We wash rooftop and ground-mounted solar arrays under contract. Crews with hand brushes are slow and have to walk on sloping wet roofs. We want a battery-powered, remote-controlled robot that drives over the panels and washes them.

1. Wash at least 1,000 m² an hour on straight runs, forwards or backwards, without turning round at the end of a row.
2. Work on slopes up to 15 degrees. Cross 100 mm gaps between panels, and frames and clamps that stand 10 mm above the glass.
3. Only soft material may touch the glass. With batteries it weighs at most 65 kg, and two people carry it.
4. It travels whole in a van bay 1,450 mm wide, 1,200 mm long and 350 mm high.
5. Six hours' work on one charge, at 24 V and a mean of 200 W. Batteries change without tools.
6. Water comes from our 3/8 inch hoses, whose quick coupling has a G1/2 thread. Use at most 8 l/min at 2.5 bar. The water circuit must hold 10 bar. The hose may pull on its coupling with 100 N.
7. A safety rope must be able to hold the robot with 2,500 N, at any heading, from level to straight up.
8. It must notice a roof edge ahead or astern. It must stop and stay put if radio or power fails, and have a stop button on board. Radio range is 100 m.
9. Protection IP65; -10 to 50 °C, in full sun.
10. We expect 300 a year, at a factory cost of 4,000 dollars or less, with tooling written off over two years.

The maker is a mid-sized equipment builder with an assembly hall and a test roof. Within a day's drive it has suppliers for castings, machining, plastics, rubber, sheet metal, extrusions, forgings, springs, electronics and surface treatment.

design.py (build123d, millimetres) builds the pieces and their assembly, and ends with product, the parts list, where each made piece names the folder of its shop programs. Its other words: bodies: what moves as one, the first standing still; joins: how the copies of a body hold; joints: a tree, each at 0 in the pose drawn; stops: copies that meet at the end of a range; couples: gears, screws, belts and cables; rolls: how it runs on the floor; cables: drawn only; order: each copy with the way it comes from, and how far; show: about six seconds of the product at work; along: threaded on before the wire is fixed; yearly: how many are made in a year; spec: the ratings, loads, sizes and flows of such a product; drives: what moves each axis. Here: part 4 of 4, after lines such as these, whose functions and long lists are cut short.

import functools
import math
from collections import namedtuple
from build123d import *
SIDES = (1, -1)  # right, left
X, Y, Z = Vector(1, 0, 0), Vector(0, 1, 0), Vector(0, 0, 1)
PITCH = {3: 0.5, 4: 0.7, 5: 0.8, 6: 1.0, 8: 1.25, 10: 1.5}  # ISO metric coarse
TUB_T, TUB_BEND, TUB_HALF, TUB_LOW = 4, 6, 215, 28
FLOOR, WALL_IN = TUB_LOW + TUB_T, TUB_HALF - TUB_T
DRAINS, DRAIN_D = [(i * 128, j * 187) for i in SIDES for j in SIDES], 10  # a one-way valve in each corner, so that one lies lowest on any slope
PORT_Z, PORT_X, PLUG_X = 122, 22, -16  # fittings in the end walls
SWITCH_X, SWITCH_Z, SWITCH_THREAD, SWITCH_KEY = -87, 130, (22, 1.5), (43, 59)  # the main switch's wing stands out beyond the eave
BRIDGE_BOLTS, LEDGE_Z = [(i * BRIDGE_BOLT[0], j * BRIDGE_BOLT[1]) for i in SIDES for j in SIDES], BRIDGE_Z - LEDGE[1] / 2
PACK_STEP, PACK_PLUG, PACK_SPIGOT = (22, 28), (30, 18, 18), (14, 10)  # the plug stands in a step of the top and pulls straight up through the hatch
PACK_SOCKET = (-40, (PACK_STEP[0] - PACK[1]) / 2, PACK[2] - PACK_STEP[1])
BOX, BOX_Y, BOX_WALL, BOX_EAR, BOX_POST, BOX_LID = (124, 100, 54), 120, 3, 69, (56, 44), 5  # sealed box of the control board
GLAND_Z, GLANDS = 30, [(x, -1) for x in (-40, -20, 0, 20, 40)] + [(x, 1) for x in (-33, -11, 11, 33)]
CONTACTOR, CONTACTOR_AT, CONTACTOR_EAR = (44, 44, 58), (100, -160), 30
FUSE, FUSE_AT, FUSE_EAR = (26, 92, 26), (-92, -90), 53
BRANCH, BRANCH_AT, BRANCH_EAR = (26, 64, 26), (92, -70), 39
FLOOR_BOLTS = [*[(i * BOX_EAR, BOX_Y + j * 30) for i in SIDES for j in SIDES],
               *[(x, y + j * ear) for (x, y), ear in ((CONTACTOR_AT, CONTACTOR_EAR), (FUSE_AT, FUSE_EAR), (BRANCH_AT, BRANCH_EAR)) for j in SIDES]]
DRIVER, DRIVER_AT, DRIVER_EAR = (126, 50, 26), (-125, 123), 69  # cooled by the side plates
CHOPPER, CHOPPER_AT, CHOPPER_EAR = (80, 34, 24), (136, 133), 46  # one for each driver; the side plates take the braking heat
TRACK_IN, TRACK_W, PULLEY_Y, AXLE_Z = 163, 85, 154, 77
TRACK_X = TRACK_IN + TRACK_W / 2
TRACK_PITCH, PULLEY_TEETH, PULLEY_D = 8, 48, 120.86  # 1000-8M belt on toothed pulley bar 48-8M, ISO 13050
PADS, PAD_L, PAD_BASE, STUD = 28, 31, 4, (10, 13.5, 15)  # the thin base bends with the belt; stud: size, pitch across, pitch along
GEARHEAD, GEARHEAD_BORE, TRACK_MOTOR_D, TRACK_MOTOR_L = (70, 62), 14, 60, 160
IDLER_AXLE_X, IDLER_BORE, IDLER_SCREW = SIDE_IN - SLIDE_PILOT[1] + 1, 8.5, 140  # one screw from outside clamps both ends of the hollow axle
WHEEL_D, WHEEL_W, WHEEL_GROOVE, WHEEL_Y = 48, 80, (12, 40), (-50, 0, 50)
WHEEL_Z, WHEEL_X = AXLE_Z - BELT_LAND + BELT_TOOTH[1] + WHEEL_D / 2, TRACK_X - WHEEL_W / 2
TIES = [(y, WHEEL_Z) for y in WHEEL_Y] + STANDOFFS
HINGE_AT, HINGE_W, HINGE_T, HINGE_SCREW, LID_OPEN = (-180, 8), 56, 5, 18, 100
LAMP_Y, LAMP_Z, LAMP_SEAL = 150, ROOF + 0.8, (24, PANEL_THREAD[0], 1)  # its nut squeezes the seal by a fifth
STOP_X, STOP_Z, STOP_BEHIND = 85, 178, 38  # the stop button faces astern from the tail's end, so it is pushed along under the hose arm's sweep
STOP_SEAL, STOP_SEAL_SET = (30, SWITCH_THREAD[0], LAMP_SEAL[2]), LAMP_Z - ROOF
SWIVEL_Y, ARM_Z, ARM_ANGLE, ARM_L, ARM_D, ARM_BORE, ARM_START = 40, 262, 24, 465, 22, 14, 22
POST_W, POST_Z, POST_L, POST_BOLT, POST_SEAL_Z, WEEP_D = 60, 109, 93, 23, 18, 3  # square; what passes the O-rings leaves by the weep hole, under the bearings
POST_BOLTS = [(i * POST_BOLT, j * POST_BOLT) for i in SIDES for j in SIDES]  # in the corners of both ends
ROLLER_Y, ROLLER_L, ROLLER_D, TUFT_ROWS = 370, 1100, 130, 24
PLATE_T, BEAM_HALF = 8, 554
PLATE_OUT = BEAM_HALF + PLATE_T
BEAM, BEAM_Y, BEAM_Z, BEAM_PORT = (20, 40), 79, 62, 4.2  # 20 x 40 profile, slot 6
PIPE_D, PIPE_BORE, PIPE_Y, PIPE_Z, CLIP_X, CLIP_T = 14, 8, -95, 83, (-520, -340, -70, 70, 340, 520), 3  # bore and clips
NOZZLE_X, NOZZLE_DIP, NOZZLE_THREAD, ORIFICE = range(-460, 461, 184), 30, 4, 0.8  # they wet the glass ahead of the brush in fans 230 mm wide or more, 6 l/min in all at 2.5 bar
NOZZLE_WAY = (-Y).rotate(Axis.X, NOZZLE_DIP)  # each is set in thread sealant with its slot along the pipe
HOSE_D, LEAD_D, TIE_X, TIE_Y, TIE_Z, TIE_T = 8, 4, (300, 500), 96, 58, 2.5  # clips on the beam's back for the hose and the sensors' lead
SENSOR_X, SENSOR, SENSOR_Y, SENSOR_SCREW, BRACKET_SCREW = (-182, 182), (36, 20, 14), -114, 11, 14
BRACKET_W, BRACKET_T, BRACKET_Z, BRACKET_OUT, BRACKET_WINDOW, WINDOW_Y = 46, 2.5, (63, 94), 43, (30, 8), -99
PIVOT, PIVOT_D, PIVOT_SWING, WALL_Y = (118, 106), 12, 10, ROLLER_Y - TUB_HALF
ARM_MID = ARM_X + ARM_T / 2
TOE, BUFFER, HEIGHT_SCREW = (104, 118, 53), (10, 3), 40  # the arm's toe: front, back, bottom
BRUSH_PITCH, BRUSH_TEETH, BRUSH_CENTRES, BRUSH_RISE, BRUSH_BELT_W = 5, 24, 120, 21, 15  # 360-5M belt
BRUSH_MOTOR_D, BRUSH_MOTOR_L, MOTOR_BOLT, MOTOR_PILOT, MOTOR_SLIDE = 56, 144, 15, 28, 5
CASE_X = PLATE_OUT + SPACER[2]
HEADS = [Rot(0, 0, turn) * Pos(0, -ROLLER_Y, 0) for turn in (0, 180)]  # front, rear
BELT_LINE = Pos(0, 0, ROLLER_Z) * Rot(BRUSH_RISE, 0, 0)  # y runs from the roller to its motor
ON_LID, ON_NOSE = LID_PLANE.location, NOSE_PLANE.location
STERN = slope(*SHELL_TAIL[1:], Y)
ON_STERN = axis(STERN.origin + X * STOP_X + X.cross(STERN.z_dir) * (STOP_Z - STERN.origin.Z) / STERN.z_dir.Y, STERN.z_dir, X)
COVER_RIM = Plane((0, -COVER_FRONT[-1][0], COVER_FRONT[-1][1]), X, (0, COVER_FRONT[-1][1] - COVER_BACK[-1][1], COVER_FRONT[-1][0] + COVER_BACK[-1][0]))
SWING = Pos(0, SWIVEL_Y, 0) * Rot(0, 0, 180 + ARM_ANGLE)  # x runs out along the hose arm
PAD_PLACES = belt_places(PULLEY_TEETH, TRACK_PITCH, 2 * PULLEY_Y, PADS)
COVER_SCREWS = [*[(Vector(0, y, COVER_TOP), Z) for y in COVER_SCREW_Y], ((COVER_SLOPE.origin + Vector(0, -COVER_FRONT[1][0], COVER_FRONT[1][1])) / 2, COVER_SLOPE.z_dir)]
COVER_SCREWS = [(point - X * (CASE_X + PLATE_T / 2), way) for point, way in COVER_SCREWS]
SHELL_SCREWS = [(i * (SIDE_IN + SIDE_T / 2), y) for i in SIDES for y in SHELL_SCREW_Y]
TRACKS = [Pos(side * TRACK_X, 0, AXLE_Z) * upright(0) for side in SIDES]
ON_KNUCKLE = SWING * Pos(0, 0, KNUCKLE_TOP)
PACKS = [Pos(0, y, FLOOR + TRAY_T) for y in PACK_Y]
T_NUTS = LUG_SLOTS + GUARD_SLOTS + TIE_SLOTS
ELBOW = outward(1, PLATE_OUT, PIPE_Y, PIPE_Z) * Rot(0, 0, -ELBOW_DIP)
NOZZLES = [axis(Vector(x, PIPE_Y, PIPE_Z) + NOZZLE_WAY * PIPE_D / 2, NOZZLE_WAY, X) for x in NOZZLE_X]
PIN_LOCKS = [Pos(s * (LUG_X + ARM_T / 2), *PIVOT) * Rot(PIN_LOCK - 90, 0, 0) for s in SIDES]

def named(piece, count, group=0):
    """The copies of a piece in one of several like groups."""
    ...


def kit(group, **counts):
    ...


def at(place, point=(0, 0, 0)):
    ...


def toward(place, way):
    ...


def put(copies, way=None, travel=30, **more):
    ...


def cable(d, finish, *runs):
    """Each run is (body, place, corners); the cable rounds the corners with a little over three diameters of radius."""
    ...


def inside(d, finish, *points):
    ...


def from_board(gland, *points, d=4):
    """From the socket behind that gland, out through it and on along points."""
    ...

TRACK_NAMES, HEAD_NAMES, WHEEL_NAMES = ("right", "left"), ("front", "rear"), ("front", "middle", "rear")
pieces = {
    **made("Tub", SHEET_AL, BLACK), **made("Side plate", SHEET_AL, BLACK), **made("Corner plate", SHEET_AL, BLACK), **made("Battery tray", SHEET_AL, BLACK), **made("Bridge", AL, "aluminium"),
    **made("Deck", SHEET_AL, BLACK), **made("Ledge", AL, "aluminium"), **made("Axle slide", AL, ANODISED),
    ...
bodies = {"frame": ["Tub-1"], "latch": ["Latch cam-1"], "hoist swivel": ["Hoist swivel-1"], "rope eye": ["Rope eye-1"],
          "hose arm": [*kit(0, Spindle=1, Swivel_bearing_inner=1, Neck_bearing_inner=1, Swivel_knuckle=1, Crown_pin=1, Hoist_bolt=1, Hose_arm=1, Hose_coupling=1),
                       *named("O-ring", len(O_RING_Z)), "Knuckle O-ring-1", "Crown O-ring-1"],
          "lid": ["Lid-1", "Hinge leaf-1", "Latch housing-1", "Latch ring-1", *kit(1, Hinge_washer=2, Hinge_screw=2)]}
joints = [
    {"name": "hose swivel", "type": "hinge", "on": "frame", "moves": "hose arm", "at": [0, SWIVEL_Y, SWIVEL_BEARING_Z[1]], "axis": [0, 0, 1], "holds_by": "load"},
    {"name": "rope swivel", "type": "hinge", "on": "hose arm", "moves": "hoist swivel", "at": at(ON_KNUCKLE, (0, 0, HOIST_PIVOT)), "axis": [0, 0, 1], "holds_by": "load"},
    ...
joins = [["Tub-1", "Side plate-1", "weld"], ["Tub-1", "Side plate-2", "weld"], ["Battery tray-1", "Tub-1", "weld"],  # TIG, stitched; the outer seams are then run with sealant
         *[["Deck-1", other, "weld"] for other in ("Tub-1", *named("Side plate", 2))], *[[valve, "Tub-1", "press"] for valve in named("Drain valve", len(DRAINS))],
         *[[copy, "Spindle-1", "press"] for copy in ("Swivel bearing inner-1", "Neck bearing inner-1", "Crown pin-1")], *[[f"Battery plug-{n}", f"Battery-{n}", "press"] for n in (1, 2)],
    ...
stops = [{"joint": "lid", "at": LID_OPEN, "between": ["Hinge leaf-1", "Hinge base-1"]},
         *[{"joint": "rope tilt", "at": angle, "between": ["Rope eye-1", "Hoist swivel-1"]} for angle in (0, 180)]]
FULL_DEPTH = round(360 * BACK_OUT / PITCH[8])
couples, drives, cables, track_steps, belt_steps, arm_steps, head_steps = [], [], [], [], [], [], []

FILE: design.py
for k, (side, name) in enumerate(zip(SIDES, TRACK_NAMES)):
    out, n = side * X, k + 1
    bodies[f"{name} drive"] = kit(k, Gearhead_output=1, Drive_shaft=1, Motor_key=1, Pulley_key=1, Drive_bearing_inner=2, Drive_pulley=1, Hub_washer=1, Hub_screw=1)
    bodies[f"{name} idler"] = kit(k, Idler_pulley=1, Idler_bearing_outer=2)
    joints += [{"name": f"{name} {joint}", "type": "hinge", "on": "frame", "moves": f"{name} {body}", "at": [side * TRACK_X, y, AXLE_Z], "axis": [1, 0, 0]}
               for joint, body, y in (("track", "drive", PULLEY_Y), ("idler", "idler", -PULLEY_Y))]
    drives += [{"joint": f"{name} track", "by": [f"Track gearmotor-{n}", f"Gearhead output-{n}"], "rated": 12, "peak": 25, "speed": 360, "brake": True}]
    couples += [{"follows": f"{name} idler", "drive": f"{name} track", "between": [f"Idler pulley-{n}", f"Drive pulley-{n}"], "belt": f"Track belt-{n}"}]
    joins += [[f"Shaft seal-{n}", f"Bearing housing-{n}", "press"],
              *[[pad, f"Track belt-{n}", "glue"] for pad in named("Track pad", PADS, k)],  # neoprene on buffed neoprene, with cold-vulcanising cement
              *[[copy, f"{seat}-{n}", "press"] for ring_name, seat in (("Drive bearing inner", "Drive shaft"), ("Idler bearing outer", "Idler pulley")) for copy in named(ring_name, 2, k)]]

    def bearing(kind, number):
        return [f"{kind} bearing outer-{number}", f"{kind} bearing inner-{number}"]

    for j, (y, which) in enumerate(zip(WHEEL_Y, WHEEL_NAMES)):
        w, wheel_name = 3 * k + j, f"{name} {which} wheel"
        bodies[wheel_name] = kit(w, Support_wheel=1, Wheel_bearing_outer=2)
        joints += [{"name": wheel_name, "type": "hinge", "on": "frame", "moves": wheel_name, "at": [side * TRACK_X, y, WHEEL_Z], "axis": [1, 0, 0]}]
        joins += [[copy, f"Support wheel-{w + 1}", "press"] for copy in named("Wheel bearing outer", 2, w)]
        track_steps += [{"group": wheel_name, "steps": [put(f"Support wheel-{w + 1}"), put(bearing("Wheel", 2 * w + 1), -out), put(bearing("Wheel", 2 * w + 2), out),
                                                        put(f"Wheel axle-{w + 1}", -out, 110), put(f"Wheel spacer-{w + 1}", out)]}, put(f"@{wheel_name}", out, 120)]
    track_steps += [
        put(named("Standoff", 2, k), out, 120), put(named("Axle screw", len(TIES), k), -out),
        {"group": f"{name} idler", "steps": [put(f"Idler pulley-{n}"), put(bearing("Idler", 2 * k + 1), -out, 50), put(bearing("Idler", 2 * k + 2), out, 50),
                                             put(f"Idler axle-{n}", -out, 120), put(f"Idler spacer-{n}", out, 40)]},
        put(f"@{name} idler", out, 130),
        put([f"Track gearmotor-{n}", f"Gearhead output-{n}"], path=[[-side * 12, 0, 0], [0, 0, 140]]),
        {"group": f"{name} housing", "steps": [
            put(f"Bearing housing-{n}"),
            {"group": f"{name} shaft", "steps": [put(f"Drive shaft-{n}"), put(bearing("Drive", 2 * k + 1), -out, 60), put(bearing("Drive", 2 * k + 2), out, 60)]},
            put(f"@{name} shaft", -out, 110), put(f"Circlip-{n}", -out, 50), put(f"Shaft seal-{n}", out, 45), put([f"Motor key-{n}", f"Pulley key-{n}"], Y, 45)]},
        put(f"@{name} housing", out, 160), put(named("Housing screw", 4, k), out, 110), put(f"Drive pulley-{n}", out, 100), put(f"Hub washer-{n}", out), put(f"Hub screw-{n}", out),
        put(f"Motor driver-{n}", path=[[-side * 12, 0, 0], [0, 0, 80]]), put(named("Driver screw", 2, k), -out),
        put(f"Brake chopper-{n}", path=[[-side * 12, 0, 0], [0, 0, 60]]), put(named("Chopper screw", 2, k), -out),
        put(f"Ledge-{n}", path=[[-side * 6, 0, 0], [0, 0, 60]]), put(named("Ledge screw", 2, k), out)]
    # The endless belt gets its pads on the bench and goes on from the side with the idler slid back: over both rims its ridge needs 988 mm of its 1000
    belt_steps += [{"group": f"{name} belt", "steps": [put(f"Track belt-{n}"), *[put(pad, toward(TRACKS[k] * place, X)) for pad, place in zip(named("Track pad", PADS, k), PAD_PLACES)]]},
                   put(f"@{name} belt", out, 110),
                   {"group": f"{name} outer plate", "steps": [
                       put(f"Outer plate-{n}"), {"group": f"{name} jack", "steps": [put(f"Jack block-{n}"), put(f"Jack nut-{n}", Y), put(f"Jack screw-{n}", Y, 50)]},
                       put(f"@{name} jack", out), put(named("Block screw", 2, k), -out)]},
                   put(f"@{name} outer plate", out), put(f"Flush pull-{n}", out), put(named("Plate screw", len(TIES), k), out),
                   put(f"Axle collar-{n}", out), put(f"Idler screw-{n}", out, IDLER_SCREW + 10)]

for k, (head, name) in enumerate(zip(HEADS, HEAD_NAMES)):
    n, x, y = k + 1, Vector(toward(head, X)), Vector(toward(head, Y))
    along_belt, to_drive = Vector(toward(head * BELT_LINE, Y)), -x
    bodies[f"{name} head"] = kit(
        k, Head_beam=1, T_nut=len(T_NUTS), Head_lug=2, Lug_screw=4, Rear_guard=1, Guard_screw=4, Front_rail=1, End_plate=2, Beam_screw=4, Rail_screw=4, Flange_bearing=2,
        Bearing_screw=4, Case_spacer=3, Case_plate=1, Spacer_screw=3, Brush_gearmotor=1, Motor_screw=4, Brush_belt=1, Belt_case=1, Case_screw=2, Splash_flap=1,
        Clamp_bar=1, Spray_pipe=1, Pipe_clip=6, Clip_screw=6, Nozzle=len(NOZZLES), Pipe_plug=1, Pipe_elbow=1, Sensor_bracket=2, Bracket_screw=4, Edge_sensor=2, Sensor_screw=4,
        Hood=1, Hood_screw=8, Drive_cover=1, Cover_washer=3, Cover_screw=3, Pivot_pin=2, Pin_screw=2, Pin_washer=2, Ring_clip=2,
        Guard_washer=4, Motor_washer=4, Hood_sleeve=8, Hose_clip=2, Lead_clip=2, Tie_screw=4)
    bodies[f"{name} roller"] = [*kit(k, Roller_tube=1, Roller_brush=1, Idle_stub=1, Drive_stub=1, Cross_pin=2, Bearing_insert=2, Insert_screw=2, Roller_key=1),
                                f"Brush pulley-{2 * k + 1}", f"Pulley screw-{2 * k + 1}"]
    bodies[f"{name} brush motor"] = [f"Brush motor shaft-{n}", f"Brush pulley-{2 * n}", f"Pulley screw-{2 * n}"]
    depth_screws = {f"{name} height {j + 1}": 2 * k + j + 1 for j in range(len(SIDES))}
    bodies |= {joint: [f"Height screw-{a}"] for joint, a in depth_screws.items()}
    joints += [*[{"name": joint, "type": "screw", "on": "frame", "moves": joint, "at": at(head, (side * ARM_MID, TOE[0], BEAM_Z)), "axis": list(y), "pitch": PITCH[8],
                  "range": [0, FULL_DEPTH], "holds_by": [f"Height screw-{a}", f"Height nut-{a}"]} for (joint, a), side in zip(depth_screws.items(), SIDES)],
               {"name": f"{name} head", "type": "hinge", "on": "frame", "moves": f"{name} head", "at": at(head, (0, *PIVOT)), "axis": list(-x), "range": [-PIVOT_SWING, PIVOT_SWING],
                "after": dict.fromkeys(depth_screws, FULL_DEPTH), "holds_by": "load"},  # its weight lays it on the height screws; a step in the glass lifts it by the brush
               *[{"name": f"{name} {part}", "type": "hinge", "on": f"{name} head", "moves": f"{name} {part}", "at": at(head * BELT_LINE, point), "axis": list(x)}
                 for part, point in (("roller", (0, 0, 0)), ("brush motor", (-CASE_X, BRUSH_CENTRES, 0)))]]
    stops += [{"joint": f"{name} head", "at": -PIVOT_SWING, "between": [f"Head beam-{n}", f"Height screw-{2 * n}"]},
              {"joint": f"{name} head", "at": PIVOT_SWING, "between": [f"Rear guard-{n}", f"Buffer-{2 * n}"]}]
    drives += [{"joint": f"{name} roller", "by": [f"Brush gearmotor-{n}", f"Brush motor shaft-{n}"], "rated": 4, "peak": 8, "speed": 1800}]  # the driver's 15 A sets the peak
    couples += [{"follows": f"{name} brush motor", "drive": f"{name} roller", "between": [f"Brush pulley-{2 * n}", f"Brush pulley-{2 * k + 1}"], "belt": f"Brush belt-{n}"}]
    joins += [*[[f"{end} stub-{n}", f"Roller tube-{n}", "glue"] for end in ("Idle", "Drive")],  # epoxy takes up the raw bore's play
              *[[pin, f"Roller tube-{n}", "press"] for pin in named("Cross pin", 2, k)],  # slotted pins, 6.4 across when free; they drive the sleeve
              *[[clip, f"Spray pipe-{n}", "clamp"] for clip in named("Pipe clip", len(CLIP_X), k)]]
    pin_steps, plate_steps = [], []
    for j, side in enumerate(SIDES):
        a, out = 2 * k + j + 1, side * x
        joins += [[f"Pivot bush-{a}", f"Head arm-{a}", "press"], [f"Buffer-{a}", f"Head arm-{a}", "glue"], [f"Ring clip-{a}", f"Pivot pin-{a}", "clamp"]]
        arm_steps += [{"group": f"arm {a}", "steps": [put(f"Head arm-{a}"), put(f"Pivot bush-{a}", out), put(f"Buffer-{a}", -Z), put(f"Height nut-{a}", y), put(f"Height screw-{a}", y, 40)]},
                      put(f"@arm {a}", -y), put(named("Arm screw", 2, a - 1), y, 45)]
        plate_steps += [put(f"End plate-{a}", out, 90), put(named("Beam screw", 2, a - 1), out), put([f"Flange bearing-{a}", f"Bearing insert-{a}"], out, 80),
                        put(named("Bearing screw", 2, a - 1), out), put(f"Insert screw-{a}", side * Z, 40)]
        pin_steps += [put(f"Pivot pin-{a}", out, 50), put(f"Pin washer-{a}", -out, 20), put(f"Ring clip-{a}", -Z, 110), put(f"Pin screw-{a}", toward(head * PIN_LOCKS[j], Z), 110)]
    head_steps += [
        {"group": f"{name} head", "steps": [
            put(f"Head beam-{n}"), *[put(copy, x, 2 * BEAM_HALF + 20) for _, copy in sorted(zip([slot.position.X for slot in T_NUTS], named("T-nut", len(T_NUTS), k)))],
            put(named("Head lug", 2, k), y), put(named("Lug screw", 4, k), y, 50), put(f"Rear guard-{n}", Z, 50), put(named("Guard washer", 4, k), Z, 40),
            put(named("Guard screw", 4, k), Z, 40), put(kit(k, Hose_clip=2, Lead_clip=2), y), put(named("Tie screw", 4, k), y),
            {"group": f"{name} roller", "steps": [put(f"Roller tube-{n}"), put(f"Roller brush-{n}", x, ROLLER_L + 20), put(f"Idle stub-{n}", x, 60), put(f"Drive stub-{n}", -x, 60),
                                                  put(named("Cross pin", 2, k), along_belt, 100)]},
            put(f"@{name} roller", -y, 150), *plate_steps, put(f"Front rail-{n}", -y), put(named("Rail screw", 2, 2 * k), x), put(named("Rail screw", 2, 2 * k + 1), -x),
            put(named("Case spacer", 3, k), to_drive, 70), put(f"Case plate-{n}", to_drive, 50), put(named("Spacer screw", 3, k), to_drive, 50),
            put([f"Brush gearmotor-{n}", f"Brush motor shaft-{n}"], path=[list(x * 47), list(y * 80)]),
            put(named("Motor washer", 4, k), to_drive, 40), put(named("Motor screw", 4, k), to_drive, 40),
            put(f"Roller key-{n}", along_belt), put(named("Brush pulley", 2, k), to_drive, 40), put(named("Pulley screw", 2, k), -along_belt, 25),
            put(f"Brush belt-{n}", in_place="wound"),  # it slides on together with its two flanged pulleys
            put(f"Belt case-{n}", to_drive, 50), put(named("Case screw", 2, k), to_drive, 55),
            put(f"Splash flap-{n}", -y), put(f"Clamp bar-{n}", -y),
            put(named("Sensor bracket", 2, k), Z, 40), put(named("Bracket screw", 4, k), -y, 60),
            put(f"Hood-{n}", Z, 100), *[put(named(piece, 4, 2 * k + j), way) for j, way in enumerate((-y, Z)) for piece in ("Hood sleeve", "Hood screw")],
            {"group": f"{name} spray bar", "steps": [put(f"Spray pipe-{n}"), *[put(clip, x, 2 * PLATE_OUT + 20) for clip in named("Pipe clip", len(CLIP_X), k)],
                                                     put(named("Nozzle", len(NOZZLES), k), toward(head, NOZZLE_WAY)), put(f"Pipe plug-{n}", -x), put(f"Pipe elbow-{n}", x)]},
            put(f"@{name} spray bar", -y, 60), put(named("Clip screw", len(CLIP_X), k), -y), put(named("Edge sensor", 2, k), -Z, 40), put(named("Sensor screw", 4, k), Z),
            put(f"Drive cover-{n}", toward(head * COVER_RIM.location, Z), 100),
            *[put(copy, toward(head, way)) for piece in ("Cover washer", "Cover screw") for copy, (_, way) in zip(named(piece, 3, k), COVER_SCREWS)]]},
        put(f"@{name} head", -y, 120), *pin_steps]

    body, plug = f"{name} head", (PLUG_X, WALL_Y + TUB_T - 42, PORT_Z)
    sensor_z, motor_end = BRACKET_Z[1] - BRACKET_T - SENSOR[2] / 2, BRUSH_MOTOR_L - CASE_X
    on_pipe, port = (PIPE_Y - 11, PIPE_Z + 5), (PORT_X, WALL_Y + TUB_T - 30, PORT_Z)  # the leads are tied to the spray pipe
    hose_start = [port, (PORT_X, 100, PORT_Z), *([(90, 96, 138)], [(-24, 98, 160), (-26, 98, 218), (2, 98, 241), (45, 98, 244), (105, 98, 208)])[k]]
    cables += [
        cable(7, "black rubber", ("frame", head, [(*plug[:2], PORT_Z - 2), (PLUG_X, 88, PORT_Z - 2), (-100, 88, 126)]),
              (body, head, [(-160, 90, 128), (-260, 104, 87), (motor_end, 104, 87)])),
        cable(LEAD_D, "black rubber", ("frame", head, [(*plug[:2], PORT_Z + 4), (PLUG_X, 96, PORT_Z + 6), (-100, 97, 138)]),
              (body, head, [(-165, 102, 140), (-215, 114, 95), (-250, TIE_Y, TIE_Z), (-571, TIE_Y, TIE_Z), (-571, 74, 105), (-571, -40, 105), (-571, -66, 72), (-573, on_pipe[0] - 1, 72),
                            (-545, *on_pipe), (-260, *on_pipe), (-225, SENSOR_Y, sensor_z), (SENSOR_X[0] - SENSOR[0] / 2, SENSOR_Y, sensor_z)])),
        cable(LEAD_D, "black rubber", (body, head, [(SENSOR_X[0] + SENSOR[0] / 2, SENSOR_Y, sensor_z), (-148, SENSOR_Y, sensor_z), (-120, *on_pipe), (120, *on_pipe),
                                               (148, SENSOR_Y, sensor_z), (SENSOR_X[1] - SENSOR[0] / 2, SENSOR_Y, sensor_z)])),
        cable(HOSE_D, "black rubber", ("frame", head, hose_start),
              (body, head, [((160, 96, 138), (158, 98, 110))[k], (250, TIE_Y, TIE_Z), (571, TIE_Y, TIE_Z), (571, TIE_Y, 108), (573, -30, 108)]),
              (body, head * ELBOW, [(41, 0, 11), (14, 0, 11)]))]

# Rails: 24 V, 60 A at most (four motors of 15 A) from the two packs, each on a lead of 2 x 6 mm2 with its own 40 A fuse and ideal diode in the fuse block;
#   from there plus runs through the 100 A main switch and the 100 A contactor, and minus straight, to the branch fuse block, in single cores of 10 mm2 (80 A);
#   24 V, 30 A from a 30 A fuse there to each driver, plus and minus in single cores of 6 mm2 (50 A);
#   24 V, 1 A from the branch block's 3 A fuse, which a 10 mm2 core feeds from ahead of the contactor, to the board on 2 x 0.5 mm2 (6 A);
#   12 V, 2 A from the board for the contactor coil, the drivers' enable inputs, lamp and edge sensors; 5 V, 0.3 A for controller and receiver; both from step-down converters.
# Braking: the ideal diodes let nothing back into the packs, so a chopper hangs on each driver's own supply terminals, on 2 x 1.5 mm2 (16 A), behind fuse and contactor.
#   It switches on at 31 V, above a full pack's 29.4 V and below the board's suppressor (33.3 V) and the drivers' limit (36 V), and then takes 9.4 A (290 W), 50 W for good;
# Right driver: right track motor with its Hall sensors and brake, and the rear brush motor through the rear socket. Left driver: left track, front brush motor.
# Board: J1 front sensors, J2 left driver, J3 contactor coil, J4 right driver, J5 supply, J6 lamp, J7 receiver, J8 stop button (in series with the coil), J9 rear sensors.
# Each driver's lead from the board, 5 x 0.14 mm2, carries the bus, its ground and the pair for the enable input (12 V, 10 mA), which lies across the contactor's coil.
# The stop button, the handset's stop or half a second without radio drops the contactor and both enables. Without its enable a driver switches off
#   its bridges and its brake output, so the brakes shut even downhill, where the motors feed the drivers.
# Motor leads carry three phases of 1.5 mm2, Hall lines and the brake's pair. The leads of lamp and stop button have slack to lift the shell and unplug them.
DRIVER_END, DRIVER_TOP, DRIVER_LOW = DRIVER_AT[0] + DRIVER[0] / 2, DRIVER_AT[1] + DRIVER[1] / 2, DRIVER_AT[1] - DRIVER[1] / 2
BOX_Z, BLOCK_TOP, SWITCH_LOW, TEE_Z = FLOOR + GLAND_Z, FLOOR + FUSE[2], SWITCH_Z - 16, POST_Z - 12
FUSE_ENDS, BRANCH_ENDS, CONTACTOR_ENDS = ([y - i * size[1] / 2 for i in SIDES] for size, (_, y) in ((FUSE, FUSE_AT), (BRANCH, BRANCH_AT), (CONTACTOR, CONTACTOR_AT)))
BRANCH_OUT, PLUG_ENDS = BRANCH_AT[0] + BRANCH[0] / 2, [at(place * Pos(PACK_SOCKET), (-PACK_PLUG[0] / 2, 0, 11)) for place in PACKS]
PACK_LEADS = [[(-92, *PLUG_ENDS[0][1:]), (-92, -100, PLUG_ENDS[0][2]), (-92, -100, BLOCK_TOP)],  # both hang in a loop, so the plugs can be drawn and laid aside
              [(-94, *PLUG_ENDS[1][1:]), (-94, -24, 126), (-94, -58, 90), (-94, -58, BLOCK_TOP)]]
cables += [
    *[inside(11, "black rubber", end, *way) for end, way in zip(PLUG_ENDS, PACK_LEADS)],
    inside(7, "red rubber", (SWITCH_X, FUSE_ENDS[0], 50), (SWITCH_X, -186, 50), (SWITCH_X, -186, SWITCH_LOW)),
    inside(7, "red rubber", (SWITCH_X, -204, SWITCH_LOW), (SWITCH_X, -204, 70), (95, -204, 70), (95, CONTACTOR_ENDS[0], 70)),
    *[inside(7, "red rubber", (x, CONTACTOR_ENDS[1], 82), (x, -94, 82), (x, -94, BLOCK_TOP)) for x in (89, 99)],  # from the contactor's input and its output
    inside(7, "black rubber", (-88, FUSE_ENDS[1], 50), (-88, 22, 48), (88, 22, 48), (88, BRANCH_ENDS[1], 50)),
    *[inside(5.5, colour, (98, y, BLOCK_TOP), (98, y, 68), (126, y, 88), (126, y, DRIVER_LOW)) for colour, y in (("red rubber", -68), ("black rubber", -78))],
    *[inside(5.5, colour, (BRANCH_OUT, y, 38), (x, y, 38), (x, back, 38), (-x, back, 38), (-x, y - 8, 38), (-x, y - 8, DRIVER_LOW))
      for colour, x, y, back in (("red rubber", 124, -62, 30), ("black rubber", 131, -70, 38))],
    *[inside(7, "black rubber", (s * 131, DRIVER_END, 108), (s * 131, -46, 108), (s * 113, -22, AXLE_Z), (s * 113, PULLEY_Y - TRACK_MOTOR_L, AXLE_Z)) for s in SIDES],
    *[inside(6, "black rubber", (s * 130, CHOPPER_AT[0] - CHOPPER[0] / 2, 146.5), (s * 130, 0, 146.5), (s * 130, -40, 143), (s * 130, DRIVER_END, 143)) for s in SIDES],
    inside(7, "black rubber", (PLUG_X, -203, PORT_Z + 10), (PLUG_X, -203, 164), (-118, -200, 164), (-126, -140, 172), (-126, -140, DRIVER_TOP)),
    inside(7, "black rubber", (-PLUG_X, WALL_IN - 16, PORT_Z), (-PLUG_X, 172, PORT_Z), (105, 110, 138), (110, -20, 172), (126, -100, 172), (126, -100, DRIVER_TOP)),
    from_board(0, (-40, 30, BOX_Z), (-78, 30, BOX_Z), (-77, -195, 90), (PLUG_X, -203, 90), (PLUG_X, -203, PORT_Z - 10)),
    *[from_board(g, (s * 20, 36, BOX_Z), (s * 50, 24, 92), (s * 84, 18, 98), (s * 90, -4, 108), (s * 125, -24, 134), (s * 125, DRIVER_END, 134)) for g, s in ((1, -1), (3, 1))],
    from_board(2, (0, 18, BOX_Z), (77, 18, 80), (77, -110, 84), (82, -126, 84), (82, CONTACTOR_ENDS[1], 84)),
    from_board(4, (40, 32, BOX_Z), (78, 32, BOX_Z), (78, -10, 72), (84, -46, 72), (84, -46, BLOCK_TOP)),
    from_board(5, (-33, 205, BOX_Z), (-33, 205, 96), (-20, 160, 118), (-14, 100, 124), (-10, 110, 160), (0, LAMP_Y, 168), (0, LAMP_Y, LAMP_Z - 16)),
    from_board(6, (-11, 205, BOX_Z), (-11, 205, 99), (-11, BOX_Y + 14, 99)),
    from_board(7, (11, 205, BOX_Z), (11, 205, 99), (20, 150, 104), (44, 90, 104), (44, 90, 160), *[at(ON_STERN, (0, 0, STOP_SEAL_SET - STOP_BEHIND - lead)) for lead in (70, 0)]),
    from_board(8, (33, 205, BOX_Z), (33, 205, 86), (-PLUG_X + 2, 205, 102), (-PLUG_X + 2, 205, PORT_Z - 10)),
    # water: tee to both ports, and the supply hose that trails from the arm
    inside(8, "blue rubber", (16, SWIVEL_Y, TEE_Z), (80, SWIVEL_Y, 109), (80, -25, 109), (82, -90, PORT_Z), (82, -201, PORT_Z), (PORT_X + 10, -201, PORT_Z)),
    inside(8, "blue rubber", (-16, SWIVEL_Y, TEE_Z), (-62, SWIVEL_Y, TEE_Z), (-62, 120, 112), (-62, 201, PORT_Z), (-PORT_X - 10, 201, PORT_Z)),
    cable(14, "light grey rubber", ("hose arm", SWING, [(ARM_START + ARM_L + 58, 0, ARM_Z), (590, 0, ARM_Z), (900, 0, 190), (1200, 0, 135)])),
]

LID_UP, NOSE_UP = Vector(toward(ON_LID, Z)), Vector(toward(ON_NOSE, Z))
order = [
    put("Tub-1"), put("Battery tray-1", Z, 140), put("Side plate-1", X), put("Side plate-2", -X), put(named("Corner plate", 4), Z, 80), put("Deck-1", Z),
    put(named("Floor stud", len(FLOOR_BOLTS)), -Z, 20), put(named("Drain valve", len(DRAINS)), Z, 20),
    *[put(f"Axle slide-{k + 1}", path=[[-side * 8, 0, 0], [0, 0, 120]]) for k, side in enumerate(SIDES)], put(named("Draw seal", 2), -Y), put(named("Draw screw", 2), -Y, 50),
    *arm_steps, put(["Contactor-1", "Fuse block-1", "Branch fuse block-1"], Z, 140), put(named("Floor nut", len(FLOOR_BOLTS))[4:], Z, 140), *track_steps,
    put("Main switch-1", Y, 65), put("Switch nut-1", -Y, 60),
    *[step for k, out in enumerate((-Y, Y)) for step in (put([f"Head socket-{k + 1}", f"Water port-{k + 1}"], -out, 55), put(named("Port nut", 2, k), out))],
    {"group": "control box", "steps": [put("Control box-1"), put("Control board-1", Z, 60), put(named("Board screw", 4), Z, 60), put(named("Gland", 5), -Y), put(named("Gland", 9)[5:], Y),
                                       put("Box lid-1", Z), put(named("Box screw", 4), Z), put("Receiver-1", Z)]},
    put("@control box", Z, 140), put(named("Floor nut", 4), Z, 140),
    {"group": "bridge", "steps": [
        put("Bridge-1"), put("Swivel post-1", Z, 40), put(named("Post screw", 4), -Z, 40), put("Water tee-1", -Z),
        {"group": "spindle", "steps": [put("Spindle-1"), put(bearing("Swivel", 1), -Z, 40), put(bearing("Neck", 1), Z, 110),
                                       *[put(f"O-ring-{n}", -Z, 12) for n in (2, 1)], put("Crown pin-1", Z)]},
        put("@spindle", Z, 90), put("Bearing cap-1", Z, 90), put(named("Cap screw", len(POST_BOLTS)), Z, 90)]},
    put("@bridge", Z, 110), *[put(named(piece, len(BRIDGE_BOLTS)), Z, 60) for piece in ("Bridge washer", "Bridge screw")], *belt_steps,
    put("Battery-1", Z, 160), put("Battery-2", Z, 160), put("Battery strap-1", in_place="tied"), put(named("Battery plug", 2), Z, 40),
    {"group": "shell", "steps": [
        put("Shell-1"), put("Lamp seal-1", Z), put("Lamp-1", Z), put("Lamp nut-1", -Z), put("Button seal-1", STERN.z_dir), put("Stop button-1", STERN.z_dir, 50), put("Switch nut-2", -STERN.z_dir, 45),
        put("Shell gasket-1", -Z), put("Lid gasket-1", LID_UP),
        {"group": "lid", "steps": [put("Lid-1"), put(["Latch housing-1", "Latch cam-1"], -LID_UP), put("Latch ring-1", LID_UP), put(["Hinge leaf-1", "Hinge base-1"], LID_UP),
                                   put(named("Hinge washer", 2, 1), -LID_UP), put(named("Hinge screw", 2, 1), -LID_UP)]},
        put("@lid", path=[toward(ON_LID, (0, -13, 0)), toward(ON_LID, (0, 0, 40))]), put(named("Hinge washer", 2, 0), -NOSE_UP), put(named("Hinge screw", 2, 0), -NOSE_UP),
        put(["Right trim-1", "Left trim-1"], Z)]},
    put("@shell", Z, 130), *[put(named(piece, len(SHELL_SCREWS)), Z, 60) for piece in ("Shell sleeve", "Shell screw")], put("Post collar-1", Z, 80),
    {"group": "hose arm", "steps": [put("Swivel knuckle-1"), put("Hose arm-1", toward(SWING, X), 45), put("Hose coupling-1", toward(SWING, X))]},
    put("Knuckle O-ring-1", Z, 40), put("Crown O-ring-1", Z), put("@hose arm", Z, 70), put(["Hoist bolt-1", "Hoist swivel-1", "Rope eye-1"], Z),
    *head_steps, put("Head plug-1", -Y, 15), put("Head plug-2", Y, 15)]

TRACK_R = PULLEY_TEETH * TRACK_PITCH / math.tau


def washing(travel, turns, **more):
    """The robot has driven so far, and the brushes have made so many turns."""
    wheels = {f"{side} {which} wheel": round(math.degrees(travel / (WHEEL_D / 2))) for side in TRACK_NAMES for which in WHEEL_NAMES}
    tracks = {f"{side} track": round(math.degrees(travel / TRACK_R)) for side in TRACK_NAMES}
    return {"roll": travel, **tracks, **wheels, **{f"{name} roller": -360 * turns for name in HEAD_NAMES}, **more}


show = [{"move": washing(400, 4, **{"hose swivel": -50, "rope swivel": 50}), "seconds": 1.6, "steady": True},
        {"move": washing(550, 6, **{"front head": PIVOT_SWING}), "seconds": 0.7, "steady": True},
        {"move": washing(700, 8, **{"front head": 0, "rear head": PIVOT_SWING, "hose swivel": -90, "rope swivel": 90}), "seconds": 0.7, "steady": True},
        {"move": washing(0, 14, **{"rear head": 0, "hose swivel": 0, "rope swivel": 0}), "seconds": 2, "steady": True},
        {"move": {"latch": 90}, "seconds": 0.3}, {"move": {"lid": LID_OPEN}, "seconds": 0.7}]

flows = [{"of": "water", "bar": 10, "in": at(SWING, (ARM_START + ARM_L + 55, 0, ARM_Z)), "out": [14, SWIVEL_Y, TEE_Z], "bore": 5},
         *[{"of": "water", "bar": 10, "in": at(head * ELBOW, (12, 0, 11)), "out": at(head * NOZZLES[0], (0, 0, 7)), "bore": ORIFICE} for head in HEADS]]
spec = {"grams": 50000,
        "size": [1300, 1000, 305], "flows": flows, "volts": 24, "run_hours": 6, "watts": 200,  # the mean in work
        "ip": 65,  # deck, gaskets and collars shut the body, and each electric unit in it is sealed as well
        "mates": [["Hose arm-1", "G1/2"], ["Swivel post-1", "G1/4"]],
        "loads": [*[{"on": "Hoist swivel-1", "newtons": 2500, "way": way} for way in ([0, 1, 0], [0, 0, 1])],
                  {"on": "Rope eye-1", "newtons": 2500, "way": toward(ON_KNUCKLE, X)},  # the eye turns into the pull
                  {"on": "Hose coupling-1", "newtons": 100, "way": [0, 0, -1]},
                  {"joint": "right track", "newton_metres": 14}, {"joint": "front roller", "newton_metres": 4}]}

product = {
    "name": "Tracked solar panel cleaning robot", "yearly": 300,
    "pieces": pieces, "bodies": bodies, "joins": joins, "joints": joints, "stops": stops, "couples": couples, "drives": drives, "cables": cables, "order": order,
    "rolls": {"along": [0, -1, 0], "wheels": []},  # it runs on its tracks, so no wheel touches the glass
    "show": show, "spec": spec,
}
